Subject: Palletizing robot arm for 300 kg

Hello,

We build packing lines for feed, cement and drinks plants, and need our own four-axis palletizing robot arm for the end of the line. We expect to take 150 a year.

It must carry 300 kg, gripper included, at a reach of 2950 mm from its turning axis. A load can be a whole layer, 1.2 by 1.0 m in plan, and has to stay level throughout. The tool flange must get from floor level to 2.1 m above it. Pallets stand on three sides, so the arm turns at least 140° each way, at 45°/s or more. The arm movements need 55°/s and the tool 130°/s, with 270° of turn each way. Repeatability of ±0.5 mm is enough. It runs sixteen hours a day indoors, at 5 to 40 °C, in cardboard dust; IP40 will do.

The arm bolts to our floor plates: eight M24 anchors at ±375, ±450 and ±450, ±325 mm from the turning axis. Our grippers fit ISO 9409-1-125-6-M10, and need two 8 mm air lines and a signal cable. A separate cabinet feeds the arm from 380 V three-phase, 12.67 kVA.

A fork truck carries the arm in one piece through a 2.0 m gate. Its forks are 140 by 60 mm, at 710 mm centres, and the arm may weigh 2.9 t at most.

We aim to pay about 32,000 US dollars for the arm without its cabinet. It will be built by an iron foundry with its own machine shop. They can afford patterns but not permanent dies, and they won't pour a solid section thicker than 100 mm.

Please send us a design we can discuss.

Regards,
Purchasing, packing lines

The designer's answer:

**Reach first, then the weight behind it**

The controller must stop the two arms short of a straight line, where the linkage loses its grip. I allow 160° between them. With two arms of 1200 mm, a shoulder 336 mm ahead of the turning axis and a flange 250 mm ahead of the wrist, the reach is 336 + 2 × 1200 × sin 80° + 250 = 2949.5 mm. With the shoulder 890.5 mm up and the forearm raised 25°, the flange stands at 890.5 + 1200 + 507 − 249 = 2349 mm. It reaches the floor with the lower arm about 75° forward and the forearm 52° down.

The obvious layout puts a motor and reducer at each joint. A drive of the size I need weighs about 144 kg, and at the elbow it would load the shoulder all day. I put both arm drives on the shoulder axis instead: the left one turns the lower arm, and the right one turns a crank whose rod pulls the forearm's tail. The forearm then keeps its slope when the lower arm moves, so each drive sees only its own 1200 mm of lever.

Payload, wrist, forearm and levelling linkage come to about 695 kg at the elbow. With the arm's own weight, that is 9.8 kN m with the lower arm horizontal. These masses are estimates until castings are weighed. The reducer I want is rated 7.0 kN m, so the lower arm needs help. A counterweight 0.7 m behind the shoulder would need 2.8 kN m / (9.81 × 0.7 m) = 410 kg just to get down to that rating, which brings the robot to nearly 2.9 t. Two nested springs in a can do it with about 100 kg. The can swings on trunnions behind the shoulder and its rod pulls a lug low on the arm's back.

Counting every coil as working, the springs have 28.9 and 16.7 N/mm. At 85° forward they pull 14.8 kN on a 291 mm lever, or 4.3 kN m. The worst remainder comes earlier, near 65°: 8.9 − 2.9 = 6.0 kN m. With a drive at the elbow it would be about 7.6, over the rating.

The forearm needs about 5.7 kN m when level. A 37 kg weight on the crank takes off 0.3. At 110 mm it is too thick for the foundry, so it is flame-cut from plate. Both shoulder drives are therefore the same: a 7.5 kW, 48 N m motor and a 192:1 reducer, where 48 × 192 = 9.2 kN m exceeds the reducer's rating. One type to buy and stock serves the price. In line with their reducers, the motors make the robot 2 × (350 + 112 + 434) = 1792 mm wide, so the gate doesn't force me into angle gearing.

**Rods that must not reach dead centre**

The crank's pin and the forearm's tail pin sit 455 mm behind their pivots and 58 mm above. That rise matters at full reach: the rod's lever is 459 × sin 27.3° = 210 mm, against 156 mm without it. The worst case is the arm folded to 30°, with 177 mm of lever and about 30 kN in the rod. The rod bows 146 mm back, so it also bends, most where its end pockets run out toward the knees: 30 kN × 128 mm / 84 cm³ plus 30 kN / 30 cm² gives about 56 MPa. The reducer's 17.5 kN m peak would make it about 184, under the 250 MPa yield of GJS-400-15; the grade has still to be named and fatigue worked out.

A motor could keep the flange level, but it would ride at the wrist and use supply power. Two more parallelograms do it without a drive. A lower rod runs from an ear on the turret to a triangle on the elbow, and an upper rod from the triangle to the wrist. The payload's moment is 300 × 9.81 × 0.25 = 736 N m. The upper rod's shortest lever, with the forearm 25° up, is 126 mm, so it carries 5.8 kN from the payload. The lower rod's shortest is 157 mm, with the arm 40° back.

Plain bushes would be cheaper in these pivots, but their play adds up over three parallelograms. I use preloaded tapered roller bearings in two sizes only: fourteen 32008 at the rods and trunnions, six 33013 at elbow, wrist and triangle. Steel caps and lip seals close them against dust.

**A waist with a hole through it**

All cables to the turret and arms rise through the middle, so the waist reducer is hollow and its motor stands 340 mm off the axis. A single 6:1 gear pair over that distance would need a 583 mm gear. An idler lets the centre gear be 270 mm and the gear case 348 mm wide there. Overall the ratio is 36.3 × 6 = 218, and 35 N m × 218 = 7.6 kN m covers the reducer's 4.9.

At the reducer's peak of 12.25 kN m, the pinion's teeth see 2.7 kN, 163 mm below the motor's flange. That would bend the 35 mm shaft with 0.43 kN m, so a needle bearing in the gear cover supports the pinion's sleeve.

Stretched out and loaded, the robot tilts the waist with about 20 kN m. Eighteen M16 screws on a 340 mm circle take 4 × 20 / (18 × 0.34) = 13.1 kN each at most.

The tool's drive is a smaller hollow reducer with a 2 kW motor beside it. A full layer has 300 × (1.2² + 1.0²) / 12 = 61 kg m², and 490 N m gets it to 130°/s in 0.3 s.

**What the foundry and the price ask for**

At 150 a year, patterns pay and long weld seams don't. Aluminium would save mass that the limit doesn't ask for. So base, turret, arms, crank, rods, triangle and wrist are sand-cast ductile iron, with 4 mm left on machined faces. The hollow arms have walls of mostly 13 to 16 mm. Heavy places are cored, but the thickest solid section left has to be measured against the foundry's 100 mm before patterns are made. The rods and triangle come from split patterns with 1.5° of draft. Pins are turned from 42CrMo4, hardened and ground; gears are hobbed and case-hardened; the access covers are laser-cut 3 mm sheet. Motors, reducers, bearings, seals and buffers are bought.

**Cables, building and service**

Seven cables are clamped on the bottom cover and gripped again above the waist tube. They twist freely between, 160° over roughly 0.68 m. A 34 mm conduit takes the wrist's cables and the gripper's lines through the lower arm into the forearm.

The idler and its pin are pressed into the bare turret before the waist reducer, while a press can still reach. Turret and reducer then go onto the base, followed by the tube, centre gear and cover. Lower arm and crank go in together; the shoulder reducers come from outside. Forearm, drive rod, bench-built wrist, levelling rods, balancer and waist motor follow, then harness and covers. Elbow, wrist and trunnion pins have puller threads. A jack in place of the can's lid pushes the piston forward and takes the springs' force off the eye pin, so that the pin can be changed.

**Against the brief**

- Payload: holding torques fit the ratings (6.0 and 5.4 against 7.0 kN m) on estimated masses; to be tested.
- Reach: 2949.5 mm, met to the nearest millimetre.
- Flange height: met, floor to 2349 mm.
- Level load: met by the linkage's geometry; its accuracy is to be tested.
- Turn: met, 160° at the waist and 360° at the tool, each way.
- Speed: the tool meets 130°/s at 2230 rpm, under its motor's rated 2480. Waist and arms are laid out for 53 and 63°/s, but even 45 and 55°/s need about 1630 and 1760 rpm from motors rated near 1500. I need torque curves that cover this, or faster motors, before release; to be tested.
- Repeatability, IP40 and sixteen hours a day at 5 to 40 °C: to be tested.
- Supply: both arm drives lifting at 55°/s in their worst positions take about 10.9 kW before losses. The controller must share out 12.67 kVA, which leaves at most 1.8 kW for losses and the other drives. The lifting speed this allows has to be worked out, or a larger supply asked of you; to be tested.
- Anchors and tool flange: met, to the given patterns. Both air lines and the signal cable end at the wrist.
- Forks: met, with pockets of 160 × 87 mm at 710 mm centres.
- Gate: met, 1792 mm.
- Mass: met by estimate, 2550 against 2900 kg; to be weighed.
- Price: not costed; quotes must show whether 32,000 dollars can be kept. Iron castings, twin shoulder drives and two pivot bearing sizes serve it.

Three weak spots stay open. The turret's shoulder rings are heavy iron far from the outer feeders, so the first castings must be sounded for voids. The springs work at up to 553 and 594 MPa before curvature and dead end coils are counted. Their fatigue has to be worked out, with thicker wire and more coils if it falls short, and they need a life test. The twisting cables need one too.

design.py (build123d, millimetres) builds the pieces and their assembly, and ends with product, the parts list, where each made piece names the folder of its shop programs. Its other words: bodies: what moves as one, the first standing still; joins: how the copies of a body hold; joints: a tree, each at 0 in the pose drawn; loops: pins that close a linkage; couples: gears, screws, belts and cables; springs: their two ends; cables: drawn only; order: each copy with the way it comes from, and how far; show: about six seconds of the product at work; stands: false if it is held, hung or bolted down; mounted: what a wall, door or bench holds; yearly: how many are made in a year; spec: the ratings, loads, sizes and flows of such a product; drives: what moves each axis; tools: tool points with their payload; unit: two parts of one bought reducer or screw; tolerances: datums, sizes and fits that matter, by piece. Part 1 of 4:

FILE: design.py
"""Four-axis palletizing robot: 300 kg payload, 2950 mm reach. x forward, y to its left, z up."""

import math
from collections import defaultdict, namedtuple
from contextlib import contextmanager
from functools import cache

from build123d import *


# ---- Linkage: pairs are (x, z) with the lower arm upright and the forearm level
SHOULDER = (336, 890.5)
ARM = FOREARM = 1200
TAIL = (-455, 58)  # drive rod's pins, from the elbow and from the shoulder
REAR_PIN = (-360, 185)  # lower levelling rod's pins, from the elbow and from the shoulder
FRONT_PIN = (430, 340)  # upper levelling rod's pins, from the elbow and from the wrist pivot
TOOL = (250, -249)  # face of the tool flange, from the wrist pivot
LEAN, SLOPE = -7.5, -1
TRAVEL = {"J1": (-160, 160), "J2": (-40, 85), "J3": (-25, 60), "J4": (-360, 360)}  # J3 with the lower arm upright

# ---- Shop standards
STOCK = 4  # left on cast faces that are machined
DRAFT = 1.5
PLAY = 0.03  # off a spigot that slides into its bore
EASE = 0.1  # on the milled bore that takes a large reducer; its screws are tightened when the joint runs free
TIGHT, DRIVEN = 0.04, 0.07  # on a pin that is pressed in: one that is held at both ends, and one that overhangs
SHAFT_FIT, HOUSING_FIT = 0.03, 0.05  # interference of a bearing's inner ring (n6) and outer ring (P7)
IDLER_FIT = 0.015  # of the idler's ball bearing, both rings (m5, N6)
LIGHT_FIT = 0.035  # of the outer rings of the pinion's needle bearing and the balancer's eye, which have little play to lose (P6)
KEY_FIT = 0.02  # off a shaft's keyway (P9)
SHEET, WASHER_T = 3, 0.7
PITCH = {3: 0.5, 4: 0.7, 5: 0.8, 6: 1, 8: 1.25, 10: 1.5, 12: 1.75, 16: 2, 20: 2.5}
CLEARANCE = {3: 3.4, 4: 4.5, 5: 5.5, 6: 6.6, 8: 9, 10: 11, 12: 13.5, 16: 17.5}
HEAD = {3: 5.5, 4: 7, 5: 8.5, 6: 10, 8: 13, 10: 16, 12: 18, 16: 24}
COUNTERBORE = {5: 10, 6: 11, 8: 15, 10: 18, 12: 20, 16: 26}
Ring = namedtuple("Ring", "bore outer width")  # a bearing, lip seal or locknut
Bolts = namedtuple("Bolts", "size count circle start")  # a ring of screws
Cap = namedtuple("Cap", "outer flange dome height bearing bolts")
Gear = namedtuple("Gear", "module teeth width")

# ---- Pivots
ROD_BEARING = Ring(40, 68, 19)  # tapered roller bearing 32008
ARM_BEARING = Ring(65, 100, 27)  # tapered roller bearing 33013
FORK_SEAL, EYE_SEAL = Ring(50, 68, 8), Ring(50, 62, 7)
ARM_SEAL, TRIANGLE_SEAL = Ring(75, 100, 10), Ring(75, 90, 10)
ROD_NUT, TRIANGLE_NUT, IDLER_NUT = Ring(40, 58, 9), Ring(65, 85, 12), Ring(25, 38, 7)  # KM8, KM13, KM5
NUT_PITCH = {24: 2, 25: 1.5, 40: 1.5, 65: 2}
SPIGOT, SHIM = 6, 0.5  # from a cap's seat to its bearing's outer ring; the shim in this space is picked to set the preload
ROD_CAP = Cap(108, 10, 72, 14, ROD_BEARING, Bolts(6, 6, 88, 30))
WRIST_CAP = Cap(150, 14, 104, 24, ARM_BEARING, Bolts(8, 6, 128, 30))
ELBOW_CAP = Cap(185, 16, 128, 30, ARM_BEARING, Bolts(8, 8, 160, 22.5))
LUG, FORK_GAP, FORK_EYE = 40, 5, 50  # widths across a fork of the drive rod
DRIVE_Y = -90  # middle plane of the drive rod
FORK_HALF = FORK_EYE / 2 + FORK_GAP + LUG
HOST, EYE_GAP, EYE = 56, 4, 64  # widths across a levelling rod's pivot: pin's seat, gap, rod's eye
PIN_SEAT, PIN_FLANGE, PIN_FLANGE_T, PIN_BOLTS = 50, 82, 9, Bolts(5, 8, 66, 22.5)
ROD_SPACER, TRIANGLE_SPACER = 12, 6
STUB_D, STUB_REACH = 60, 65  # stub pins at elbow and wrist
ELBOW_HUB, WRIST_HUB = 135, 115  # half widths of the forearm's hubs
ELBOW_FACE, WRIST_FACE = ELBOW_HUB + STUB_REACH, WRIST_HUB + STUB_REACH
TRIANGLE_Y = (270, 270 + HOST)  # faces of its two eyes, and of the turret's ear
TRIANGLE_HUB = (250, 328)
HORN_Y = (TRIANGLE_Y[0] - 2 * EYE_GAP - EYE - HOST, TRIANGLE_Y[0] - 2 * EYE_GAP - EYE)
LOWER_ROD_Y = TRIANGLE_Y[1] + EYE_GAP + EYE / 2
UPPER_ROD_Y = TRIANGLE_Y[0] - EYE_GAP - EYE / 2

# ---- Base
FOOT = (490, 540, 150)  # half length, half width, cut corner
PAD_FROM, PAD_H, FOOT_H = (180, 235), 22, 42
ANCHOR_D, ANCHORS, JACKS = 26, ((375, 450), (450, 325)), (420, 390)
SKIRT = ((PAD_H, 488, 236, 538), (330, 350, 173, 440))  # z, nose, corner x, half width
BASE_TOP, BASE_WALL = 317, 20
NECK_D, NECK_BORE, NECK_TOP = 560, 496, 390
DECK = (230, 270)  # underside and seat of the waist reducer
DECK_HOLE, DECK_EARTH = 200, (-100, 85)
BOX_END, BOX_HALF = -540, 235
TUNNEL = (275, 435, 185, 272)  # fork pockets: y and z
NOTCH_HALF, NOTCH_Z = 120, 180
POST_X, POST_HALF, POST_TOP = -356, 32, 428
BOTTOM_COVER = (750, 460)
BOTTOM_SCREWS = [(x, y) for x in (-360, -120, 120, 360) for y in (-216, 216)] + [(-360, 0), (360, 0)]
PANEL, PANEL_Z = (466, 272), 160
PANEL_SCREWS = [(u, v) for u in (-222, 0, 222) for v in (-126, 126)]  # u to the right, as seen from behind
SOCKET_AT, SOCKET_CUT, SOCKET_HOLES = (-40, 0), (36, 86), (32, 103)  # heavy-duty connector, size 16 B
AIR_AT, EARTH_AT, BULKHEAD_D = ((-128, 48), (-128, 6)), (-128, -44), 16
BOARD, BOARD_T, BOARD_CORNER, BOARD_HOLES = (100, 70), 1.6, 3, (90, 60)
BOARD_AT, BOARD_LIFT, BOARD_PLUG = (120, 0), 20, (38, 0)
CELL_AT, CELL_PEGS = (-32, 21), ((2.75, 6), (49.25, -6))  # holder for an AA cell

# ---- Waist: hollow cycloidal reducer of size 500, driven through an idler
TURRET_Z, FLOOR_Z, CASE_TOP, COVER_TOP = 435, 480, 535, 560
WAIST_FLANGE, WAIST_FLANGE_T, WAIST_BODY, WAIST_CARRIER = 556, 42, 480, 400
WAIST_PILOT, DECK_PILOT = 20, 8
WAIST_CASE_BOLTS, WAIST_DECK_BOLTS = Bolts(12, 24, 520, 7.5), Bolts(16, 18, 340, 10)
NECK_SEAL = Ring(WAIST_BODY, 520, 20)
TUBE_D, TUBE_BORE, TUBE_FLANGE, TUBE_FLANGE_T, TUBE_BOLTS = 120, 108, 180, 6, Bolts(6, 4, 160, 45)
TUBE_SEAL, TUBE_GROOVE = Ring(TUBE_D, 150, 12), (TUBE_D, 90, 3)  # O-ring in the reducer's bore: diameter, z, cord
WAIST_DRAIN = (-76, 0)  # port under the waist reducer, reached through the rear panel's opening
GRIP_T, GRIP_SLIT, LANE_R, CONDUIT_X = 6, 1.5, 40, 28  # rubber disc that holds the cables over the tube
GRIP_RING_D, GRIP_RING_H, GRIP_RING_BOLTS = 176, 15, Bolts(5, 4, 163, 45)  # holds that disc on the turret
LANES = {"J1 power": (12, 210), "J1 encoder": (8, 180), "J2 power": (12, 115), "J2 encoder": (8, 148), "J3 power": (12, 270), "J3 encoder": (8, 240), "earth": (4, 300)}  # diameter, degrees
WAIST_PINION, IDLER, CENTRE_GEAR = Gear(2.5, 18, 36), Gear(2.5, 73, 33), Gear(2.5, 108, 28)
GEAR_Z, GEAR_BORE, GEAR_BOLTS = 486, 140, Bolts(8, 8, 162, 0)
IDLER_BEARING, IDLER_SEAT = Ring(25, 62, 25.4), 30  # double-row ball bearing 3305
PINION_BEARING, PINION_BEARING_DEPTH = Ring(55, 68, 25), 110  # needle bearing NK55/25 on the pinion's sleeve, and its seat under the motor's flange
IDLER_R = CENTRE_GEAR.module * (CENTRE_GEAR.teeth + IDLER.teeth) / 2
MOTOR_R = IDLER_R + IDLER.module * (IDLER.teeth + WAIST_PINION.teeth) / 2
MOTOR_WAY, WAIST_MOTOR_Z = -121, 665
CASE_RADII, CASE_WALL = (174, 95), 24  # gear case round centre gear and pinion
WAIST_RATIO = 36.3

# ---- Motors
Frame = namedtuple("Frame", "square flange pilot pilot_t bolts shaft length key")
BIG_MOTOR = Frame(180, 18, 114.3, 3, Bolts(12, 4, 200, 45), 35, 79, (10, 8, 45))
SMALL_MOTOR = Frame(130, 12, 110, 5, Bolts(8, 4, 145, 45), 22, 55, (6, 6, 32))
SLEEVE_SEAL = Ring(55, 72, 8)
COWL, COWL_Z = 214, (152, 434)  # cover of stator, brake and encoder
PLUG_L, PLUG_THREAD, PLUG_GRIP = 58, 23, 12  # round servo plugs, M23 x 1

# ---- Shoulder: two cycloidal reducers of size 700
CHEEK = (230, 348)
RING_R, ADAPTER_Y, OUTPUT_Y = 203, 350, 220
REDUCER_FLANGE, REDUCER_FLANGE_T, REDUCER_BODY, OUTPUT_D = 370, 38, 325, 284
OUTPUT_PILOT = 60
CASE_BOLTS = Bolts(12, 24, 348, 7.5)
OUTPUT_BOLTS = (Bolts(12, 21, 190, 0), Bolts(16, 6, 120, 0))
ADAPTER_D, ADAPTER_T, ADAPTER_H, ADAPTER_NECK = 385, 52, 112, 150
SHOULDER_RATIO = 192
HUB_COVER, HUB_COVER_HOLES = 62, 50

# ---- Turret
TURRET_NOSE, TUB_WALL = 345, 26
TUB = ((420, 380, 100, -373), (1140, 1125, 960, -510))  # z; x of nose, front corners and rear
TUB_RADII = (255, 312)  # rear corners, left and right
TRUNNION, CAN_Y, CAN_HALF = (-402, 890.5), 145, 125
BUFFER_R, BUFFER = 243, (56, 56, 18)  # radius at which the lower arm's stop lug meets its pads
STOP_LUG, STOP_Y, OVERRUN = (-12, 25), (228, 290), 2  # degrees; the pads stand this far past the travel
NOSE_BUFFER, NOSE_BUFFER_X = (52, 88, 42), 316

# ---- Lower arm and crank
ARM_X, ARM_HALF, ARM_WALL = (-55, 172), 194, 16
FOOT_R, LEG_IN, LEFT_LEG_IN = 195, 132, 160
FORK_IN, FORK_R = 143, 104
CRANK_BEARING, CRANK_BEARING_Y = Ring(260, 320, 28), -190  # ball bearing 61852-2RS
CRANK_HUB, CRANK_FLOOR = (150, -125, -55), -180  # radius, faces; floor under the screws
SPRING_LUG, SPRING_GAP, SPRING_LUG_T = (-285, -65), 40, 30
CRANK_WINDOW = 205  # top of the opening in which the crank rises
ARM_COVER, ARM_COVER_Z = (156, 200), 600
BUMPERS = ((-68, -80, 310), (-88, -80, 950))  # seats on the arm's back: crank and forearm meet them just past the coupled limits
WEIGHT = [(-940, 100, 14), (-790, 25, 30), (-690, -5, 14), (-625, 150, 14), (-710, 195, 30), (-892, 203, 14)]
WEIGHT_T, WEIGHT_CHAMFER = 110, 4
WEIGHT_SCREWS = [(-880, 115), (-850, 170), (-710, 40), (-690, 140)]
CRANK_STOP_Y, CRANK_OVERRUN = -145, 1  # the pad inside the turret's rim that ends the forearm's rise; degrees past the travel

# ---- Rods: bow, knee, width, thickness, eye radius, pockets (from, to)
Rod = namedtuple("Rod", "bow knee width thick eye pocket pockets")
DRIVE_ROD = Rod(146, 325, 143, 38, 56, 82, ((100, 310), (385, 815), (890, 1100)))
LOWER_ROD = Rod(85, 400, 88, 48, 54, 46, ((110, 380), (440, 760), (820, 1090)))
UPPER_ROD = Rod(0, 260, 74, 50, 54, 40, ((95, 385), (420, 780), (815, 1105)))

# ---- Forearm: circles (x, z, radius) that its outline runs round; a negative radius is hollow
FOREARM_SIDE = [(*TAIL, 57), (-245, -70, -145), (0, 0, 100), (235, -10, -122), (FOREARM, 0, 72), (110, -330, 595)]
FOREARM_WALL, FOREARM_FLANK, HUB_WINDOW = 15, 13, 60
SIDE_COVER, SIDE_COVER_AT, SIDE_COVER_TURN, SIDE_COVER_Y = 106, (108, 183), 35, -125
SIDE_RECESS, SIDE_RECESS_R = 92, 20  # cored behind the side cover's pad, so that the wall stays even
RECESSES = ((350, 545), (580, 775), (810, 1005))

# ---- Wrist: hollow cycloidal reducer of size 50
TRAY, TRAY_RIM, TRAY_WALL = (-145, -75), -66, 14
WRIST_PLAN = ((-165, 451, 132, 108), (420, 488, 212, 30))  # z, nose, left flank, radius between them
WRIST_RIGHT, HORN_LEAN = -162, 5
WRIST_SEAT, WRIST_CASE, WRIST_CASE_T, WRIST_BODY, WRIST_OUTPUT = -162, 222, 48, 182, 176
WRIST_CASE_BOLTS, FLANGE_BOLTS = Bolts(8, 8, 204, 22.5), Bolts(12, 6, 144, -15)
WRIST_PINION, WRIST_GEAR = Gear(2, 24, 22), Gear(2, 76, 18)
WRIST_GEAR_Z, WRIST_GEAR_BORE, WRIST_GEAR_BOLTS = -125, 60, Bolts(6, 6, 80, 0)
WRIST_MOTOR_R, WRIST_MOTOR_WAY = WRIST_GEAR.module * (WRIST_GEAR.teeth + WRIST_PINION.teeth) / 2, -45
WRIST_TUBE_SEAL, WRIST_RATIO = Ring(45, 62, 8), 32.5
WRIST_GROOVE, WRIST_VENT = (WRIST_TUBE_SEAL.bore, 22, 2), (190, 35)
FLANGE_D, FLANGE_BODY, FLANGE_H, FLANGE_RECESS = 200, 188, 37, 3
TOOL_BOLTS, TOOL_PILOT, TOOL_DOWEL = Bolts(10, 6, 125, 30), 80, 10  # ISO 9409-1-125-6-M10
BRACKET, BRACKET_X, BRACKET_Z = (76, 136), 466, 2
BRACKET_SCREWS, BRACKET_AIR, BRACKET_SOCKET = ((-14, -50), (14, -50)), ((19, 46), (-19, 12)), (-19, 46)
HORN_STOP = (322, 109, 240, -56)  # x, y, z of the pad's seat, and its tilt

# ---- Harness: conduit holders and the two junctions
CONDUIT, HOLDER_REACH, HOLDER_T, HOLDER_H = 34, 72, 6, 30
HOLDER_SCREWS, SPLITTER_SCREWS = ((-HOLDER_REACH, -16), (-HOLDER_REACH, 16)), ((-18, 0), (18, 0))
SPLITTER, SPLITTER_NOSE, BASE_SPLITTER_X, ARM_SPLITTER_X = (70, 60, 48), 52, -225, 920
CLAMP, CLAMP_AT, CLAMP_SCREWS = (20, 130, 44), (-240, -125), ((0, -45), (0, 45))  # holds the turret's cables on the bottom cover
CLAMP_PITCH, CLAMP_Z = 17, 28
CLAMP_LANES = {lane: CLAMP_PITCH * (3 - k) for k, lane in enumerate(sorted(LANES, key=lambda lane: LANES[lane][1]))}

# ---- Balancer: z runs along the rod, from the trunnions
CAN_D, CAN_BORE, CAN_Z = 210, 190, (-315, 315)
CAN_HEAD, CAN_CORNER, CAN_HEAD_T, CAN_FLANGE_T, CAN_END_T, CAN_REGISTER, CAN_GAP = 222, 32, 25, 20, 38, 4, 0.5
PULL_ROD, PULL_THREAD, BUSH_D, BUSH_L = 45, 24, 55, 45
PISTON_T, SPRING_SEAT, EYE_NECK = 25, CAN_Z[1] + CAN_GAP, 75
PISTON_FROM_EYE = 735
EYE_BEARING, EYE_BEARING_OUTER = Ring(40, 62, 28), 22  # spherical plain bearing GE40 and the width of its outer ring
PLUG_D, PLUG_Z, PLUG_BORE = 70, (CAN_BORE / 2, CAN_HALF - 4), 45
CAN_BOLTS, LID_CIRCLE, LID_T = Bolts(12, 4, 252, 45), 106, 5
Spring = namedtuple("Spring", "outer wire coils free")
OUTER_SPRING, INNER_SPRING = Spring(180, 19, 11, 640), Spring(130, 14, 15, 650)  # wound to opposite hands
EYE_PIN_BOLTS = Bolts(6, 4, 60, 45)


def polar(radius, degrees, centre=(0, 0)):
    return centre[0] + radius * math.cos(math.radians(degrees)), centre[1] + radius * math.sin(math.radians(degrees))


IDLER_AT, WAIST_MOTOR_AT = polar(IDLER_R, MOTOR_WAY), polar(MOTOR_R, MOTOR_WAY)
WRIST_MOTOR_AT = polar(WRIST_MOTOR_R, WRIST_MOTOR_WAY, (TOOL[0], 0))
EAR = (SHOULDER[0] + REAR_PIN[0], SHOULDER[1] + REAR_PIN[1])
CASE_MIDDLE = CASE_RADII[0] - CASE_WALL / 2
CASE_WAIST = CASE_MIDDLE + (CASE_RADII[1] - CASE_RADII[0]) * IDLER_R / MOTOR_R
COVER_SCREWS = [polar(CASE_MIDDLE, MOTOR_WAY + a) for a in (-80, -130, 180, 130, 80)] + [polar(CASE_WAIST, MOTOR_WAY + a, IDLER_AT) for a in (-78, 78)]
COVER_DOWELS = [polar(CASE_MIDDLE, MOTOR_WAY + a) for a in (-105, 155)]
FRONT_STOP = TRAVEL["J2"][1] + STOP_LUG[1] + OVERRUN
REAR_STOP = TRAVEL["J2"][0] + STOP_LUG[0] - OVERRUN

AT_SHOULDER = Pos(SHOULDER[0], 0, SHOULDER[1])
AT_ARM = AT_SHOULDER * Rot(0, LEAN, 0)
AT_CRANK = AT_SHOULDER * Rot(0, SLOPE, 0)
AT_ELBOW = Pos((AT_ARM * Pos(0, 0, ARM)).position)
AT_FOREARM = AT_ELBOW * Rot(0, SLOPE, 0)
AT_WRIST = Pos((AT_FOREARM * Pos(FOREARM, 0, 0)).position)
AT_DRIVE_ROD = Pos((AT_CRANK * Pos(TAIL[0], DRIVE_Y, TAIL[1])).position) * Rot(0, LEAN, 0)
AT_LOWER_ROD = Pos(EAR[0], LOWER_ROD_Y, EAR[1]) * Rot(0, LEAN, 0)
AT_UPPER_ROD = AT_ELBOW * Pos(FRONT_PIN[0], UPPER_ROD_Y, FRONT_PIN[1]) * Rot(0, 90 + SLOPE, 0)
CAN_PIVOT = Vector(TRUNNION[0], CAN_Y, TRUNNION[1])
CAN_LINE = (AT_ARM * Pos(SPRING_LUG[0], CAN_Y, SPRING_LUG[1])).position - CAN_PIVOT
AT_CAN = Location(Plane(CAN_PIVOT, x_dir=(0, 1, 0), z_dir=CAN_LINE))
PISTON_Z = CAN_LINE.length - PISTON_FROM_EYE
SPRING_FITTED = SPRING_SEAT - PISTON_Z - PISTON_T


# ======== Sketches and features


def rounded(corners):
    """A closed outline through corners (u, v) or (u, v, radius)."""
    points, ends, edges = [Vector(*c[:2]) for c in corners], [], []
    for k, (at, corner) in enumerate(zip(points, corners)):
        back, on = (points[k - 1] - at).normalized(), (points[(k + 1) % len(points)] - at).normalized()
        radius, half = corner[2] if len(corner) > 2 else 0, math.acos(max(-1, back.dot(on))) / 2
        ends.append((at + back * (radius / math.tan(half)), at + on * (radius / math.tan(half))))
        if radius:
            edges.append(Edge.make_three_point_arc(ends[-1][0], at + (back + on).normalized() * (radius / math.sin(half) - radius), ends[-1][1]))
    edges += [Edge.make_line(a[1], b[0]) for a, b in zip(ends, ends[1:] + ends[:1])]
    face = Face(Wire.combine(edges)[0])
    return face if face.normal_at().Z > 0 else -face


def belt(circles, less=0):
    """The outline that runs anticlockwise round circles (u, v, radius), drawn in by less."""
    circles = [(u, v, r - less) for u, v, r in circles]
    ways = [math.degrees(math.atan2(b[1] - a[1], b[0] - a[0]) - math.acos((a[2] - b[2]) / math.dist(a[:2], b[:2]))) for a, b in zip(circles, circles[1:] + circles[:1])]
    edges = []
    for k, (u, v, r) in enumerate(circles):
        sweep, ahead = (ways[k] - ways[k - 1]) % 360 - 360 * (r < 0), circles[(k + 1) % len(circles)]
        edges.append(Edge.make_three_point_arc(*(polar(r, ways[k - 1] + sweep * f, (u, v)) for f in (0, 0.5, 1))))
        edges.append(Edge.make_line(polar(r, ways[k], (u, v)), polar(ahead[2], ways[k], ahead[:2])))
    return Face(Wire(edges))


def oblong(u0, u1, v0, v1, radius=0):
    return rounded([(u0, v0, radius), (u1, v0, radius), (u1, v1, radius), (u0, v1, radius)])


def centred(size, radius=0):
    return oblong(-size[0] / 2, size[0] / 2, -size[1] / 2, size[1] / 2, radius)


def disc(u, v, radius):
    return Face(Wire.make_circle(radius, Plane((u, v, 0))))


def prism(plane, outline, start, end, edge=0):
    """An outline extruded between two offsets of a plane, with rounded rims."""
    with BuildPart() as slab:
        extrude(plane.offset(min(start, end)) * outline, abs(end - start), dir=plane.z_dir)
        if edge:
            faces = slab.faces().sort_by(Axis(plane.origin, plane.z_dir))
            fillet(faces[0].edges() + faces[-1].edges(), edge)
    return slab.part


def side(outline, y0, y1, edge=0):
    """An (x, z) outline between two y."""
    return prism(Plane.XZ, outline, -y0, -y1, edge)


def front(outline, x0, x1, edge=0):
    """A (y, z) outline between two x."""
    return prism(Plane.YZ, outline, x0, x1, edge)


def plan(outline, z0, z1, edge=0):
    """An (x, y) outline between two z."""
    return prism(Plane.XY, outline, z0, z1, edge)


def drafted(outline, y0, y1, edge=0, taper=DRAFT):
    """An (x, z) outline at y0 that narrows toward y1, where its rim is rounded."""
    way = Vector(0, math.copysign(1, y1 - y0), 0)
    face = Plane.XZ.offset(-y0) * outline
    with BuildPart() as slab:
        extrude(face if face.normal_at().dot(way) > 0 else -face, abs(y1 - y0), taper=taper)
        if edge:
            fillet(slab.faces().sort_by(Axis((0, 0, 0), way))[-1].edges(), edge)
    return slab.part


def corners_of(section):
    """The (radius, z) points of a lathe section given as (diameter, z) or (diameter, z, chamfer)."""
    points, out = [Vector(c[0] / 2, c[1]) for c in section], []
    for k, (at, corner) in enumerate(zip(points, section)):
        near = (points[k - 1], points[(k + 1) % len(points)])
        out += [at + (p - at).normalized() * corner[2] for p in near] if len(corner) > 2 else [at]
    return [(p.X, p.Y) for p in out]


def turned(section):
    with BuildPart() as piece:
        with BuildSketch(Plane.XZ):
            add(rounded(corners_of(section)))
        revolve(axis=Axis.Z)
    return piece.part


def cut(*tools):
    add(list(tools), mode=Mode.SUBTRACT)


def keep(tool):
    add(tool, mode=Mode.INTERSECT)


def blend(builder, radius, edges=None):
    """Rounds the edges that the last feature made, run by run. A run that ends in a tight corner takes half the radius, or none."""
    part = builder.part.solid()
    for run in Wire.combine(builder.edges(Select.NEW) if edges is None else edges):
        middles = [e @ 0.5 for e in run.edges()]
        chosen = [e for e in part.edges() for at in [e @ 0.5] if any((at - m).length < 0.01 for m in middles)]
        for size in (radius, radius / 2):
            try:
                softer = part.fillet(size, chosen)
            except ValueError:
                continue
            if softer.is_valid and abs(softer.volume - part.volume) < 2 * size**2 * run.length:
                part = softer
                break
    add(part, mode=Mode.REPLACE)


def across(x, y, z, out):
    """A place whose z looks along y: to the left (out = 1) or to the right (-1)."""
    return Location(Plane((x, y, z), x_dir=(1, 0, 0), z_dir=(0, out, 0)))


def along(x, y, z, out):
    """A place whose z looks forward (out = 1) or back (-1), with its y up."""
    return Location(Plane((x, y, z), x_dir=(0, out, 0), z_dir=(out, 0, 0)))


def under(x, y, z):
    return Location(Plane((x, y, z), x_dir=(1, 0, 0), z_dir=(0, 0, -1)))


def circle_of(bolts):
    return [Pos(*polar(bolts.circle / 2, bolts.start + 360 * k / bolts.count)) for k in range(bolts.count)]


def grid_of(size):
    return [(u * size[0] / 2, v * size[1] / 2) for u in (-1, 1) for v in (-1, 1)]


def sunk_by(size):
    """Depth of a cap screw's counterbore."""
    return size + 0.5


def point_of(d):
    return d / 2 * math.tan(math.radians(20))  # 140 degree drill


Feature = namedtuple("Feature", "kind at d depth lead")
features = []  # every face and hole that has been cut, for the machines' programs


class Cutter(BasePartObject):
    """Takes a lathe section out of the piece at each current location; z = 0 is the face that it starts from."""

    def __init__(self, section, kind, d, depth, lead=0):
        super().__init__(turned(section), mode=Mode.SUBTRACT)
        features.extend(Feature(kind, tool.location, d, depth, lead) for tool in self.solids())


def facing(d, height=STOCK):
    Cutter([(0, 0), (d, 0), (d, height + 1), (0, height + 1)], "face", d, height)


def bore(d, depth, lead=0, kind="bore"):
    mouth = [(d, -lead), (d + 2 * lead, 0)] if lead else []
    Cutter([(0, -depth), (d, -depth), *mouth, (d + 2 * lead, 1), (0, 1)], kind, d, depth, lead)


def spigot(d, outer, depth):
    """A round seat that is left standing, with a lead-in of 1."""
    Cutter([(d, -depth), (outer, -depth), (outer, 0), (d - 2, 0), (d, -1)], "spigot", d, depth, 1)


def through(d, depth):
    bore(d, depth, kind="through")


def threaded(size, depth):
    """A thread that goes through."""
    bore(size, depth, kind="threaded")


def drilled(d, depth, kind="drilled"):
    Cutter([(0, -depth - point_of(d)), (d, -depth), (d, 1), (0, 1)], kind, d, depth)


def core_of(size):
    return round(size - PITCH[size] + 0.01, 1)


def tapped(size, depth):
    """A blind thread, drilled three pitches deeper."""
    core, deep = core_of(size), depth + 3 * PITCH[size]
    Cutter([(0, -deep - point_of(core)), (core, -deep), (core, -depth), (size, -depth), (size, 1), (0, 1)], "tapped", size, depth)


def sunk(size, depth, head=None):
    """A clearance hole with a counterbore for a cap screw."""
    wide, head = COUNTERBORE[size], head or sunk_by(size)
    Cutter([(0, -depth), (CLEARANCE[size], -depth), (CLEARANCE[size], -head), (wide, -head), (wide, 1), (0, 1)], "sunk", size, depth, head)


def groove_of(d, z, cord):
    """Floor diameter and both flanks of the groove for an O-ring, which is squeezed by a fifth."""
    return d - 1.6 * cord, z - 0.7 * cord, z + 0.7 * cord


def groove(d, z, cord):
    floor, z0, z1 = groove_of(d, z, cord)
    cut(turned([(floor, z0), (d + 1, z0), (d + 1, z1), (floor, z1)]))


def shaft_of(bearing):
    return bearing.bore + (IDLER_FIT if bearing is IDLER_BEARING else SHAFT_FIT)


def housing_of(bearing):
    return bearing.outer - {IDLER_BEARING: IDLER_FIT, PINION_BEARING: LIGHT_FIT, EYE_BEARING: LIGHT_FIT}.get(bearing, HOUSING_FIT)


def cap_seat(at, cap, depth):
    """A faced boss with a bearing's bore and the threads for its cap."""
    with Locations(at):
        facing(cap.outer + 16)
        bore(housing_of(cap.bearing), depth, lead=1)
        with Locations(circle_of(cap.bolts)):
            tapped(cap.bolts.size, 2 * cap.bolts.size + 2)


def pin_seat(at, boss):
    """The H7 bore of a flange pin, faced at both ends, with the threads for its flange."""
    with Locations(at):
        facing(boss)
        bore(PIN_SEAT, HOST + 1, lead=1)
        with Locations(circle_of(PIN_BOLTS)):
            tapped(PIN_BOLTS.size, 12)
    with Locations(at * under(0, 0, -HOST)):
        facing(boss)


def gear_outline(gear):
    """Involute teeth, 20 degrees, with a tooth on +x and 0.1 of backlash."""
    pitch, angle = gear.module * gear.teeth / 2, math.radians(20)
    base, tip, root = pitch * math.cos(angle), pitch + gear.module, pitch - 1.25 * gear.module
    involute = lambda a: math.tan(a) - a
    half = lambda r: math.degrees((math.pi * gear.module / 2 - 0.1) / (2 * pitch) + involute(angle) - involute(math.acos(min(1, base / r))))
    low, step, edges = max(base, root), 360 / gear.teeth, []
    radii = [low + (tip - low) * f for f in (0, 0.15, 0.4, 0.7, 1)]
    for k in range(gear.teeth):
        for way in (-1, 1):
            edges.append(Edge.make_spline([Vector(*polar(r, k * step + way * half(r))) for r in radii]))
            if low > root:
                edges.append(Edge.make_line(*(polar(r, k * step + way * half(low)) for r in (root, low))))
        edges.append(Edge.make_three_point_arc(*(polar(tip, k * step + way * half(tip)) for way in (-1, 0, 1))))
        edges.append(Edge.make_three_point_arc(*(polar(root, k * step + a) for a in (half(low), step / 2, step - half(low)))))
    return Face(Wire.combine(edges)[0])


def tip_of(gear):
    return gear.module * (gear.teeth + 2)


# ======== Castings. Each is drawn as it leaves the sand, then machined.

CORNERS = [(sx, sy) for sx in (-1, 1) for sy in (-1, 1)]
AT_PANEL = along(BOX_END, 0, PANEL_Z, -1)
POST_PADS = [across(POST_X + 34, way * POST_HALF, POST_TOP - 30, way) for way in (-1, 1)]
PAD_SCREWS = [(-14, 0), (14, 0)]


def skirt(less):
    """The base's cone, flat at both sides."""
    with BuildPart() as cone:
        for z, nose, corner, half in SKIRT:
            with BuildSketch(Plane.XY.offset(z)) as level:
                with BuildLine():
                    for way in (1, -1):
                        x, y = way * (corner - less / 2), way * (half - less)
                        ThreePointArc((x, -y), (way * (nose - less), 0), (x, y))
                        Line((x, y), (-x, y))
                make_face()
                fillet(level.vertices(), 14)
        loft(ruled=True)
    return cone.part


def base_room():
    """The hollow of the base, open below; two ribs part it."""
    with BuildPart() as room:
        add(skirt(BASE_WALL + 2))
        add(plan(oblong(BOX_END + 16, 0, 18 - BOX_HALF, BOX_HALF - 18, 8), FOOT_H, BASE_TOP))
        keep(turned([(0, 0), (1300, 0), (1300, 264), (NECK_D, BASE_TOP - BASE_WALL), (0, BASE_TOP - BASE_WALL)]))
        cut(plan(disc(0, 0, NECK_D / 2), DECK[0], NECK_TOP))
        cut(front(oblong(-NOTCH_HALF - 18, NOTCH_HALF + 18, NOTCH_Z - 18, 400, 20), NECK_D / 2 - 50, 600))
        cut(plan(centred((1200, 2 * BOX_HALF - 20)), 0, FOOT_H))
        for way in (-1, 1):
            cut(front(oblong(way * (TUNNEL[0] - 16), way * 560, TUNNEL[2] - 16, 400, 20), -600, 600))
            cut(plan(oblong(-600, 600, way * (BOX_HALF - 20), way * (BOX_HALF + 4)), 0, 400))
    return room.part


@cache
def base_casting():
    long, wide, corner = FOOT
    with BuildPart() as base:
        crown = turned([(0, 0), (1300, 0), (1300, 286), (NECK_D - 20, BASE_TOP), (0, BASE_TOP)])
        add(skirt(0))
        keep(crown)
        blend(base, 7)
        cut(front(oblong(-NOTCH_HALF, NOTCH_HALF, NOTCH_Z, 400, 10), 200, 600))
        blend(base, 4)
        add(plan(oblong(BOX_END, 0, -BOX_HALF, BOX_HALF, 6), PAD_H, BASE_TOP + 10) & crown)
        add(plan(disc(0, 0, NECK_D / 2), NOTCH_Z - 10, NECK_TOP + STOCK))
        add(turned([(NECK_D - 9, 308), (NECK_D + 22, 308), (NECK_D + 22, BASE_TOP - 1), (NECK_D - 9, BASE_TOP + 14)]) - front(oblong(-NOTCH_HALF - 6, NOTCH_HALF + 6, 0, 400), 0, 600))
        add(plan(oblong(POST_X, -NECK_D / 2 + 15, -POST_HALF, POST_HALF, 6), 295, NECK_TOP - 4))
        add(plan(oblong(POST_X, -NECK_D / 2 - 8, -POST_HALF, POST_HALF, 6), 295, POST_TOP))
        half = [(PAD_FROM[0], wide - 35), (PAD_FROM[0], wide, 8), (long - corner, wide, 20), (long, wide - corner, 20)]
        quarters = [(sx * c[0], sy * c[1], *c[2:]) for sx, sy in ((1, 1), (1, -1), (-1, -1), (-1, 1)) for c in half[:: sx * sy]]
        add(plan(rounded(quarters), PAD_H, FOOT_H))
        for sx, sy in CORNERS:
            pad = [(PAD_FROM[0], wide - 35, 8), *half[1:], (long, PAD_FROM[1], 8), (long - 110, PAD_FROM[1], 8)]
            add(plan(rounded([(sx * c[0], sy * c[1], c[2]) for c in pad]), -STOCK, PAD_H))
        for way in (-1, 1):
            cut(front(oblong(way * TUNNEL[0], way * TUNNEL[1], *TUNNEL[2:], 14), -600, 600))
            blend(base, 4)
        cut(*base_room().solids())
        cut(plan(centred((BOTTOM_COVER[0] - 60, BOTTOM_COVER[1] - 60), 30), PAD_H - 1, FOOT_H + 1))
        cut(front(oblong(-205, 205, PANEL_Z - 108, PANEL_Z + 108, 15), BOX_END - 1, BOX_END + 20))
        cut(turned([(0, 100), (DECK_HOLE, 100), (DECK_HOLE, DECK[1] + STOCK), (WAIST_CARRIER - 2 * STOCK, DECK[1] + STOCK), (WAIST_CARRIER - 2 * STOCK, DECK[1] + DECK_PILOT),
                    (NECK_BORE, DECK[1] + DECK_PILOT, 5), (NECK_BORE, 450), (0, 450)]))
    return base.part


@cache
def make_base():
    with BuildPart() as base:
        add(base_casting())
        cut(plan(centred((1200, 1200)), -STOCK - 1, 0))
        with Locations((0, 0, NECK_TOP)):
            facing(NECK_D + 2)
            bore(NECK_SEAL.outer, NECK_SEAL.width, lead=1)
        with Locations((0, 0, DECK[1] + DECK_PILOT)):
            bore(WAIST_CARRIER + EASE, DECK_PILOT)
        with Locations(under(0, 0, DECK[0])), Locations(circle_of(WAIST_DECK_BOLTS)):
            sunk(WAIST_DECK_BOLTS.size, 45, head=2)
        with Locations([(sx * x, sy * y, FOOT_H) for x, y in ANCHORS for sx, sy in CORNERS]):
            through(ANCHOR_D, FOOT_H + 1)  # for M24 anchors
            bore(48, 3)
        with Locations([(sx * JACKS[0], sy * JACKS[1], FOOT_H) for sx, sy in CORNERS]):
            threaded(16, FOOT_H + 1)  # for levelling screws
        with Locations([under(x, y, PAD_H) for x, y in BOTTOM_SCREWS]):
            tapped(6, 12)
        with Locations(under(*DECK_EARTH, DECK[0])):
            tapped(6, 12)
        with Locations(AT_PANEL), Locations(PANEL_SCREWS):
            tapped(5, 10)
        with Locations(POST_PADS), Locations(PAD_SCREWS):
            tapped(6, 14)
    return base.part


def gear_case(less=0):
    """Outline of the waist's gear case, from the centre gear to the pinion."""
    return belt([(0, 0, CASE_RADII[0]), (*WAIST_MOTOR_AT, CASE_RADII[1])], less)


def tub(less):
    """The turret's flaring lower body, flat at both cheeks."""
    half = CHEEK[1]
    with BuildPart() as back:
        add(side(rounded([*((rear + less, z) for z, *_, rear in TUB), (1200, TUB[1][0]), (1200, TUB[0][0])]), less - half, half - less))
        for edge, radius in zip((-1, 0), TUB_RADII):
            fillet(back.faces().sort_by(Axis.X)[0].edges().sort_by(Axis.Y)[edge], radius - less)
    with BuildPart() as body:
        for z, nose, corner, _ in TUB:
            with BuildSketch(Plane.XY.offset(z)):
                add(belt([(nose - 325, 0, 325), (corner, half - 100, 100), (-600, half - 50, 50), (-600, 50 - half, 50), (corner, 100 - half, 100)], less))
        loft(ruled=True)
        keep(back.part)
    return body.part


def stop_seat(degrees, way):
    """Seat of a pad on the right ring that the arm's lug meets at that angle from upright; way 1 faces back."""
    turn = AT_SHOULDER * Rot(0, degrees, 0)
    return turn * along(way * BUFFER[2], -sum(STOP_Y) / 2, BUFFER_R, -way)


def crank_stop_seat():
    """Seat of the pad that the lowest edge of crank and counterweight comes down on."""
    rear, fore = (Vector(x, CRANK_STOP_Y, z) for x, z, _ in WEIGHT[1:3])
    edge = Plane(rear + (fore - rear) * 0.6, x_dir=fore - rear, z_dir=(fore - rear).cross(Vector(0, 1, 0)))
    return AT_SHOULDER * Rot(0, TRAVEL["J3"][0] - CRANK_OVERRUN, 0) * Location(edge) * Pos(0, 0, -BUFFER[2])


STOP_SEATS, CRANK_STOP_SEAT = [stop_seat(FRONT_STOP, 1), stop_seat(REAR_STOP, -1)], crank_stop_seat()
NOSE_SCREWS = [(0, -24), (0, 24)]
TRUNNION_SEATS = [across(TRUNNION[0], CAN_Y + way * (CAN_HALF + LUG), TRUNNION[1], way) for way in (-1, 1)]
EAR_SEAT = across(EAR[0], TRIANGLE_Y[1], EAR[1], 1)
RING_SEATS = [across(SHOULDER[0], way * (ADAPTER_Y - REDUCER_FLANGE_T), SHOULDER[1], way) for way in (-1, 1)]
RING_PILOT = 40  # length of the bore that centres a reducer
DRAIN = Location(Plane((*polar(MOTOR_R + CASE_RADII[1], MOTOR_WAY), FLOOR_Z + 12), z_dir=(*polar(1, MOTOR_WAY), 0)))

@cache
def turret_casting():
    low = TURRET_Z + 16
    profile = [(-600, low, 16), (TURRET_NOSE - 8, low, 16), (*SHOULDER, RING_R), (-70, 625, -75), (-600, 530, 16)]
    cheek_windows = [[(42, 500, 14), (150, 500, 14), (218, 690, 30), (180, 728, 25), (122, 715, 25)], [(205, 500, 12), (245, 500, 30), (335, 600, 30), (342, 652, 18), (262, 655, 18)]]
    with BuildPart() as turret:
        # two cheeks, a front wall and a low rim
        add(side(belt(profile), -400, 400))
        keep(tub(0))
        blend(turret, 8)
        cut(front(rounded([(-CHEEK[0], 1200), (-CHEEK[0], 720, 40), (-120, 605, 50), (120, 605, 50), (CHEEK[0], 720, 40), (CHEEK[0], 1200)]), -100, 700))
        blend(turret, 7)
        for window in cheek_windows:
            cut(side(rounded(window), CHEEK[0] - 20, 400), side(rounded(window), -400, 20 - CHEEK[0]))
            blend(turret, 6, [e for e in turret.edges(Select.NEW) if abs((e @ 0.5).Y) > CHEEK[0] + 10])
        for way in (-1, 1):
            cut(front(oblong(way * 60, way * 150, 515, 567, 18), 300, 500))
            blend(turret, 5)
        with BuildPart(mode=Mode.PRIVATE) as bay:
            add(tub(TUB_WALL))
            keep(side(rounded([(-600, FLOOR_Z), (TURRET_NOSE - 6, FLOOR_Z, 15), (TURRET_NOSE + 115, 780), (-600, 780)]), -400, 400))
            for way in (-1, 1):
                cut(plan(oblong(-20, 700, way * CHEEK[0], way * 400, 20), 400, 900))
        cut(bay.part)
        for way in (-1, 1):  # cored from inside where the cheeks are heavy
            for pocket in (disc(135, 790, 30), belt([(118, 778, 17), (15, 535, 13)]), belt([(392, 664, 30), (440, 708, 16)]), belt([(255, 694, 13), (335, 684, 13)]), disc(179, 490, 13)):
                cut(side(pocket, way * (CHEEK[0] - 10), way * (CHEEK[0] + 78), 8))
        # rear cradle: a higher rim that sweeps up into the post and the left wall
        with BuildPart(mode=Mode.PRIVATE) as rim:
            add(tub(0))
            cut(tub(TUB_WALL))
            keep(front(rounded([(-110, 500), (360, 500), (360, 720), (300, 700, 30), (220, 590, 110), (16, 590, 60), (16, 705), (-16, 705), (-16, 547, 45), (-110, 547)]), -600, -200))
        add(rim.part)
        post, wall = CAN_Y - CAN_HALF - LUG, CAN_Y + CAN_HALF
        add(side(belt([(-350, FLOOR_Z - 10, 10), (-238, FLOOR_Z - 10, 10), (*TRUNNION, 74)]), post + 3, post + LUG, 8))
        add(side(belt([(-236, FLOOR_Z - 10, 10), (-122, FLOOR_Z - 10, 10), (*TRUNNION, 74)]), wall, wall + LUG - 3, 8))
        for truss in ([(-425, 800, 8), (-396, 690, 8), (-362, 690, 8), (-388, 800, 8)], [(-372, 800, 8), (-346, 690, 8), (-304, 690, 8), (-330, 800, 8)], [(-372, 665, 8), (-350, 565, 8), (-274, 565, 8), (-298, 665, 8)]):
            cut(side(rounded(truss), -30, -5, 4), side(rounded(truss), 8, 30, 4))
        add(side(belt([(-215, 500, 15), (10, 500, 15), (190, 900, 40), (150, 1075, -75), (*EAR, 55), (-190, 1035, -105), (-290, 905, 30)]), TRIANGLE_Y[0] + 3, TRIANGLE_Y[1] - 3, 8))
        for window in ([(-235, 850, 20), (-185, 620, 20), (-110, 620, 20), (-130, 850, 20)], [(-85, 870, 20), (-65, 620, 20), (-20, 620, 20), (70, 870, 20)]):
            cut(side(rounded(window), TRIANGLE_Y[0], TRIANGLE_Y[1]))
        add(side(disc(*EAR, 42), TRIANGLE_Y[0] + 10, TRIANGLE_Y[1] + STOCK))
        for seat in TRUNNION_SEATS:
            add(seat * plan(disc(0, 0, 58), -10, STOCK))
        # gear case
        add(plan(gear_case(), FLOOR_Z - 12, CASE_TOP + STOCK))
        cut(plan(gear_case(CASE_WALL), FLOOR_Z, 600), plan(gear_case(-22), CASE_TOP + STOCK, 720))
        add(plan(disc(*IDLER_AT, 26), FLOOR_Z - 5, FLOOR_Z + 3 + STOCK))
        # stops of the lower arm, and the zero mark on the ring
        for seat, tail in zip(STOP_SEATS, ((-55, -215), (-62, -100))):
            block = rounded([(28, 0, 3), (28, -85 if tail[1] < -150 else -30, 12), tail, (-60, 0)])
            add(seat * prism(Plane.YZ, block, -31, 31, 3))
        add(side(oblong(SHOULDER[0] - 28, SHOULDER[0] + 28, SHOULDER[1] + 190, SHOULDER[1] + 250, 8), -322, -296, 3))
        # stop of the crank: a shelf on a rib, from the floor to the rim
        flank = [(30, 0, 3), (30, -12, 3), (TUB_WALL / 2, -22, 8), (TUB_WALL / 2, -95)]
        add(CRANK_STOP_SEAT * prism(Plane.YZ, rounded([*flank, *((-u, *rest) for u, *rest in flank[::-1])]), -40, 30))
        # cored seats
        add(plan(disc(0, 0, WAIST_FLANGE / 2), TURRET_Z - STOCK, TURRET_Z + 5))
        cut(turned([(0, 400), (WAIST_BODY - 2 * STOCK, 400), (WAIST_BODY - 2 * STOCK, TURRET_Z + WAIST_PILOT + 2), (240, TURRET_Z + WAIST_PILOT + 2), (240, 500), (0, 500)]))
        for seat in RING_SEATS:
            wide, narrow = REDUCER_FLANGE + 2 - 2 * STOCK, REDUCER_BODY - 2 * STOCK
            cut(seat * turned([(0, -90), (REDUCER_BODY + 10, -90), (REDUCER_BODY + 10, -RING_PILOT - 9), (narrow, -RING_PILOT), (narrow, STOCK), (wide, STOCK), (wide, 45), (0, 45)]))
        cut(side(disc(*TRUNNION, ROD_BEARING.outer / 2 - STOCK), -40, 340), side(disc(*EAR, PIN_SEAT / 2 - STOCK), 250, 340))
    return turret.part


@cache
def make_turret():
    with BuildPart() as turret:
        add(turret_casting())
        with Locations(under(0, 0, TURRET_Z)):
            facing(WAIST_FLANGE + 2)
            bore(WAIST_BODY + EASE, WAIST_PILOT + 2, lead=1)
            with Locations(circle_of(WAIST_CASE_BOLTS)):
                tapped(WAIST_CASE_BOLTS.size, 26)
        with Locations(under(NOSE_BUFFER_X, 0, TURRET_Z)), Locations(NOSE_SCREWS):
            tapped(10, 22)
        cut(plan(gear_case(-1), CASE_TOP, CASE_TOP + STOCK + 1))
        with Locations([(*at, CASE_TOP) for at in COVER_SCREWS]):
            tapped(8, 18)
        with Locations([(*at, CASE_TOP) for at in COVER_DOWELS]):
            drilled(8, 14, "reamed")
        with Locations((*IDLER_AT, FLOOR_Z + 3)):
            facing(54)
            bore(IDLER_SEAT, 32, lead=1)
        with Locations(DRAIN):
            threaded(10, CASE_WALL + 4)
        with Locations(RING_SEATS):
            facing(REDUCER_FLANGE + 2, 45)
            bore(REDUCER_BODY + EASE, RING_PILOT + 8, lead=1)
            with Locations(circle_of(CASE_BOLTS)):
                tapped(CASE_BOLTS.size, 28)
        for seat in TRUNNION_SEATS:
            cap_seat(seat, ROD_CAP, LUG + 1)
        with Locations(EAR_SEAT):
            facing(86)
            bore(PIN_SEAT, HOST, lead=1)
        with Locations(*STOP_SEATS, CRANK_STOP_SEAT), Locations(PAD_SCREWS):
            tapped(6, 14)
    return turret.part


FILL_AT, COVER_EARTH = polar(118, 60), polar(118, LANES["earth"][1])
GRIP_RING_Z = COVER_TOP + 4
COVER_HOLDER = Pos(CONDUIT_X, 0, GRIP_RING_Z + GRIP_RING_H + 1) * Rot(0, 0, 180)


@cache
def gear_cover_casting():
    with BuildPart() as cover:
        add(plan(gear_case(), CASE_TOP - STOCK, COVER_TOP))
        fillet(cover.faces().sort_by(Axis.Z)[-1].edges(), 4)
        add(plan(disc(*WAIST_MOTOR_AT, 56), COVER_TOP - 1, WAIST_MOTOR_Z - 10))
        blend(cover, 8)
        with Locations(Pos(*WAIST_MOTOR_AT, 0)):
            add(plan(centred((184, 184), 14), WAIST_MOTOR_Z - 20, WAIST_MOTOR_Z + STOCK))
            for turn in (-38, 38):
                add(Rot(0, 0, MOTOR_WAY + 180 + turn) * side(oblong(40, 84, COVER_TOP - 1, WAIST_MOTOR_Z - 19), -7, 7))
        add(plan(disc(0, 0, GRIP_RING_D / 2), COVER_TOP - 1, GRIP_RING_Z + STOCK))
        add(COVER_HOLDER * plan(oblong(-HOLDER_REACH - 14, -HOLDER_REACH + 9, -28, 28, 6), -21, 0))
        cut(plan(gear_case(CASE_WALL), 500, CASE_TOP + 4, 3), plan(disc(0, 0, TUBE_D / 2 + 6), 500, 600), plan(disc(*WAIST_MOTOR_AT, 31), 500, 700))
    return cover.part


@cache
def make_gear_cover():
    with BuildPart() as cover:
        add(gear_cover_casting())
        cut(plan(centred((1000, 1000)), 500, CASE_TOP))
        with Locations((0, 0, GRIP_RING_Z)):
            facing(GRIP_RING_D + 4)
            bore(TUBE_SEAL.outer, TUBE_SEAL.width, lead=1)
            with Locations(circle_of(GRIP_RING_BOLTS)):
                tapped(GRIP_RING_BOLTS.size, 10)
        with Locations((*WAIST_MOTOR_AT, WAIST_MOTOR_Z)):
            motor_seat(20)
            with Locations((0, 0, -SEAL_DEPTH)):
                bore(housing_of(PINION_BEARING), PINION_BEARING_DEPTH - SEAL_DEPTH)
        with Locations([(*at, COVER_TOP) for at in COVER_SCREWS]):
            sunk(8, 30)
        with Locations([(*at, COVER_TOP) for at in COVER_DOWELS]):
            bore(8, 30, kind="reamed through")
        with Locations((*FILL_AT, COVER_TOP)):
            threaded(10, 30)
        with Locations((*COVER_EARTH, COVER_TOP)):
            tapped(6, 12)
        with Locations(COVER_HOLDER), Locations(HOLDER_SCREWS):
            tapped(6, 12)
    return cover.part


SEAL_DEPTH = 44  # of the sleeve's lip seal under a large motor's flange


def motor_seat(thick):
    """Face, pilot, seal bore and four through threads for a 180 frame motor."""
    facing(270)
    bore(BIG_MOTOR.pilot, BIG_MOTOR.pilot_t + 2, lead=0.5)
    bore(SLEEVE_SEAL.outer, SEAL_DEPTH)
    with Locations(circle_of(BIG_MOTOR.bolts)):
        threaded(BIG_MOTOR.bolts.size, thick + 1)


ADAPTER_RECESS = 18
ADAPTER_PLUGS = [polar(146, a) for a in (-60, 120)]


@cache
def adapter_casting():
    with BuildPart() as adapter:
        add(turned([(62, 34), (250, 34), (290, ADAPTER_RECESS + 2), (REDUCER_BODY - 2 * STOCK, ADAPTER_RECESS + 2), (REDUCER_BODY - 2 * STOCK, -STOCK), (ADAPTER_D, -STOCK), (ADAPTER_D, ADAPTER_T, 2),
                    (ADAPTER_NECK, ADAPTER_T, 6), (ADAPTER_NECK, ADAPTER_H - 10), (62, ADAPTER_H - 10)]))
        add(plan(rounded([(*c, 16) for c in [(-90, -90), (90, -90), (90, 90), (-90, 90)]]), ADAPTER_H - 18, ADAPTER_H + STOCK))
        for turn in (45, 135, 225, 315):
            add(Rot(0, 0, turn) * side(rounded([(60, ADAPTER_T - 1), (128, ADAPTER_T - 1), (124, ADAPTER_T + 10), (90, ADAPTER_T + 30), (90, ADAPTER_H - 17), (60, ADAPTER_H - 17)]), -8, 8))
        cut(plan(disc(0, 0, 31), 0, 200))
    return adapter.part


@cache
def make_adapter():
    with BuildPart() as adapter:
        add(adapter_casting())
        with Locations(under(0, 0, 0)):
            facing(ADAPTER_D + 2)
            bore(REDUCER_BODY, ADAPTER_RECESS + 2, lead=1)
        with Locations((0, 0, ADAPTER_H)):
            motor_seat(18)
        with Locations((0, 0, ADAPTER_T)):
            with Locations(circle_of(CASE_BOLTS)):
                sunk(CASE_BOLTS.size, ADAPTER_T + 1, head=14)
            with Locations(ADAPTER_PLUGS):
                threaded(10, 36)
    return adapter.part


ARM_SEATS = [across(0, way * ELBOW_FACE, ARM, way) for way in (-1, 1)]
AT_ARM_COVER = along(ARM_X[0], 0, ARM_COVER_Z, -1)
ARM_COVER_SCREWS = grid_of((ARM_COVER[0] - 44, ARM_COVER[1] - 44))
BUMPER_SEATS = [along(*at, -1) for at in BUMPERS]
ARM_HOLDERS = [under(70, 0, 115) * Rot(0, 0, 180), Pos(42, 0, 1050)]
EYE_PIN_SEAT = across(SPRING_LUG[0], CAN_Y - SPRING_GAP / 2 - SPRING_LUG_T, SPRING_LUG[1], -1)
LEFT_HUB, CRANK_HUB_SEAT = across(0, LEFT_LEG_IN, 0, -1), across(0, CRANK_FLOOR, 0, 1)


def output_holes(hub, thick):
    """Pilot bore and screw holes for a shoulder reducer's output; the screws' heads are sunk into the hub's inner face."""
    with Locations(hub * under(0, 0, -thick)):
        bore(OUTPUT_PILOT, thick + 1)
        for bolts in OUTPUT_BOLTS:
            with Locations(circle_of(bolts)):
                through(CLEARANCE[bolts.size], thick + 1)
    with Locations(hub):
        for bolts in OUTPUT_BOLTS:
            with Locations(circle_of(bolts)):
                bore(COUNTERBORE[bolts.size], sunk_by(bolts.size), kind="counterbore")
        with Locations(grid_of((HUB_COVER_HOLES,) * 2)):
            tapped(4, 8)


@cache
def lower_arm_casting():
    back, face = ARM_X
    outline = [(0, 0, FOOT_R), (face + 300, 330, -300), (face - 800, 880, 800), (0, ARM, FORK_R), (back - 150, 1020, -150), (back - 200, 345, -200)]
    with BuildPart() as arm:
        add(side(belt(outline), -ARM_HALF, ARM_HALF, 22))
        for way in (-1, 1):
            add(side(disc(0, 0, FOOT_R + 1), way * (LEG_IN + 14), way * (OUTPUT_Y - 4), 6))
            add(side(disc(0, ARM, ELBOW_CAP.outer / 2 + 2), way * 160, way * (ELBOW_FACE + STOCK)))
        add(side(disc(0, 0, OUTPUT_D / 2), 200, OUTPUT_Y + STOCK))
        # fork, with the scoop that clears the forearm
        cut(side(rounded([(-200, 1050), (70, 1050, 50), (158, 850, 500), (186, 400), (330, 400), (330, 1400), (-200, 1400)]), -FORK_IN, FORK_IN, 24))
        blend(arm, 8)
        # window between the legs
        cut(side(disc(0, 0, CRANK_HUB[0] + 8), -LEG_IN, LEFT_LEG_IN),
            front(oblong(-105, 112, -260, 115, 22), 0, 260),
            front(oblong(-LEG_IN, 150, -260, -10, 22), -60, 260),
            front(oblong(-LEG_IN, 85, -260, CRANK_WINDOW, 22), -260, 60))
        for seat in BUMPER_SEATS:
            add(seat * plan(disc(0, 0, 28), -44, 0))
        # lugs for the balancer's eye
        lug = belt([(*SPRING_LUG, 48), (-140, -105, 20), (-165, 45, 20)])
        for way in (-1, 1):
            add(side(lug, CAN_Y + way * SPRING_GAP / 2, CAN_Y + way * (SPRING_GAP / 2 + SPRING_LUG_T - 3 * (way < 0)), 5))
        add(EYE_PIN_SEAT * plan(disc(0, 0, 40), -8, STOCK))
        # stop lug over the right ring
        radii = (RING_R + 9, BUFFER_R + 30)
        sector = [(*polar(r, 90 - a), 5) for r, a in ((radii[0], STOP_LUG[0]), (radii[0], STOP_LUG[1]), (radii[1], STOP_LUG[1]))]
        middle = [(*polar(r / math.cos(math.radians((STOP_LUG[1] - STOP_LUG[0]) / 2)), 90 - sum(STOP_LUG) / 2), r * 0.8) for r in radii]
        add(side(rounded([sector[0], middle[0], sector[1], sector[2], middle[1], (*polar(radii[1], 90 - STOP_LUG[0]), 5)]), 4 - STOP_Y[1], -150, 5))
        # hollow, and its openings for the harness
        room = [(-72, CRANK_WINDOW + 18, 16), (76, CRANK_WINDOW + 18, 30), (106, 140, 20), (face - 8, 140, 18), (face - ARM_WALL, 300, 300), (face - ARM_WALL - 12, 830, 300), (62, 1032, 30), (back + ARM_WALL, 1032, 20), (back + ARM_WALL, 290, 100)]
        cut(side(rounded(room), ARM_WALL - ARM_HALF, ARM_HALF - ARM_WALL, 14))
        cut(plan(oblong(-10, 120, -62, 62, 25), 100, CRANK_WINDOW + 40), plan(oblong(0, 170, -62, 62, 22), 950, 1100))
        cut(AT_ARM_COVER * plan(centred((ARM_COVER[0] - 56, ARM_COVER[1] - 56), 40), -ARM_WALL - 1, 1))
        cut(side(disc(0, ARM, ARM_BEARING.outer / 2 - STOCK), -250, 250), side(disc(0, 0, OUTPUT_PILOT / 2 - STOCK), 100, 250))
        cut(side(disc(0, 0, CRANK_BEARING.outer / 2 - 8), -250, -100), side(disc(0, 0, CRANK_BEARING.outer / 2 - STOCK), -250, CRANK_BEARING_Y - STOCK))
    return arm.part


@cache
def make_lower_arm():
    with BuildPart() as arm:
        add(lower_arm_casting())
        with Locations(across(0, OUTPUT_Y, 0, 1)):
            facing(OUTPUT_D + 2)
        output_holes(LEFT_HUB, OUTPUT_Y - LEFT_LEG_IN)
        with Locations(across(0, 4 - OUTPUT_Y, 0, -1)):
            bore(housing_of(CRANK_BEARING), OUTPUT_Y - 3 + CRANK_BEARING_Y, lead=1)  # 1 deeper than the ring goes: the two reducers place it
        for seat in ARM_SEATS:
            cap_seat(seat, ELBOW_CAP, ELBOW_FACE - FORK_IN + 1)
        with Locations(EYE_PIN_SEAT):
            facing(82)
            bore(EYE_BEARING.bore, SPRING_GAP + 2 * SPRING_LUG_T + 1, lead=1)
            with Locations(circle_of(EYE_PIN_BOLTS)):
                tapped(EYE_PIN_BOLTS.size, 14)
        with Locations(AT_ARM_COVER), Locations(ARM_COVER_SCREWS):
            tapped(5, 10)
        with Locations(BUMPER_SEATS):
            tapped(8, 16)
        with Locations(ARM_HOLDERS), Locations(HOLDER_SCREWS):
            tapped(6, 12)
    return arm.part


FORK_SEATS = [across(TAIL[0], DRIVE_Y + way * FORK_HALF, TAIL[1], way) for way in (-1, 1)]
WEIGHT_Y = DRIVE_Y - FORK_HALF  # face between crank and counterweight
CRANK_SHOULDER, CRANK_KNEE = 272, (-300, -42)  # the crank dips under the lower arm's back


@cache
def crank_casting():
    radius, outer, inner = CRANK_HUB
    slot = FORK_EYE / 2 + FORK_GAP
    with BuildPart() as crank:
        add(side(belt([(0, 0, radius - 4), (-222, 27, -45), (-345, -13, 57), (*CRANK_KNEE, 57)]), DRIVE_Y - slot + 2, DRIVE_Y + slot - 2, 8))
        add(side(disc(0, 0, radius), outer, inner, 5))
        add(side(disc(0, 0, CRANK_SHOULDER / 2), -OUTPUT_Y - STOCK, outer + 5))
        add(side(belt([(*TAIL, 58), (*CRANK_KNEE, 60)]), WEIGHT_Y + 3, DRIVE_Y + FORK_HALF - 3, 7))
        cut(plan(oblong(-600, -345, DRIVE_Y - slot, DRIVE_Y + slot, 12), -150, 150))
        add(side(belt([(-690, 75, 62), (*TAIL, 50)]), WEIGHT_Y + 5, DRIVE_Y - slot - 2, 6))
        add(side(rounded(WEIGHT), WEIGHT_Y - STOCK, DRIVE_Y - slot - 1))
        for seat in FORK_SEATS:
            add(seat * plan(disc(0, 0, 55), -10, STOCK))
        cut(side(disc(*CRANK_KNEE, 26), -200, 0))  # cored where it is heaviest
        cut(side(disc(0, 0, 112), CRANK_FLOOR, 0), side(disc(0, 0, OUTPUT_PILOT / 2 - STOCK), -250, 0), side(disc(*TAIL, ROD_BEARING.outer / 2 - STOCK), -200, 0))
    return crank.part


@cache
def make_crank():
    with BuildPart() as crank:
        add(crank_casting())
        with Locations(across(0, -OUTPUT_Y, 0, -1)):
            facing(CRANK_SHOULDER + 2)
            spigot(shaft_of(CRANK_BEARING), CRANK_SHOULDER + 8, OUTPUT_Y + CRANK_BEARING_Y)
        output_holes(CRANK_HUB_SEAT, OUTPUT_Y + CRANK_FLOOR)
        for seat in FORK_SEATS:
            cap_seat(seat, ROD_CAP, LUG + 1)
        cut(side(oblong(-1000, -600, -50, 250), WEIGHT_Y - STOCK - 1, WEIGHT_Y))
        with Locations([across(x, WEIGHT_Y + LUG - 1, z, 1) for x, z in WEIGHT_SCREWS]):
            sunk(16, LUG)
    return crank.part


LIFT_THREADS = [(-850, 201.2), (-760, 197.2)]


@cache
def make_counterweight():
    """Flame-cut from plate: the foundry pours no section this thick."""
    with BuildPart() as weight:
        add(plan(rounded(WEIGHT), 0, WEIGHT_T))
        chamfer(weight.faces().sort_by(Axis.Z)[-1].edges(), WEIGHT_CHAMFER)
        with Locations([under(x, y, 0) for x, y in WEIGHT_SCREWS]):
            tapped(16, 30)
        with Locations([across(x, y, WEIGHT_T / 2, 1) for x, y in LIFT_THREADS]):
            tapped(12, 22)
    return weight.part
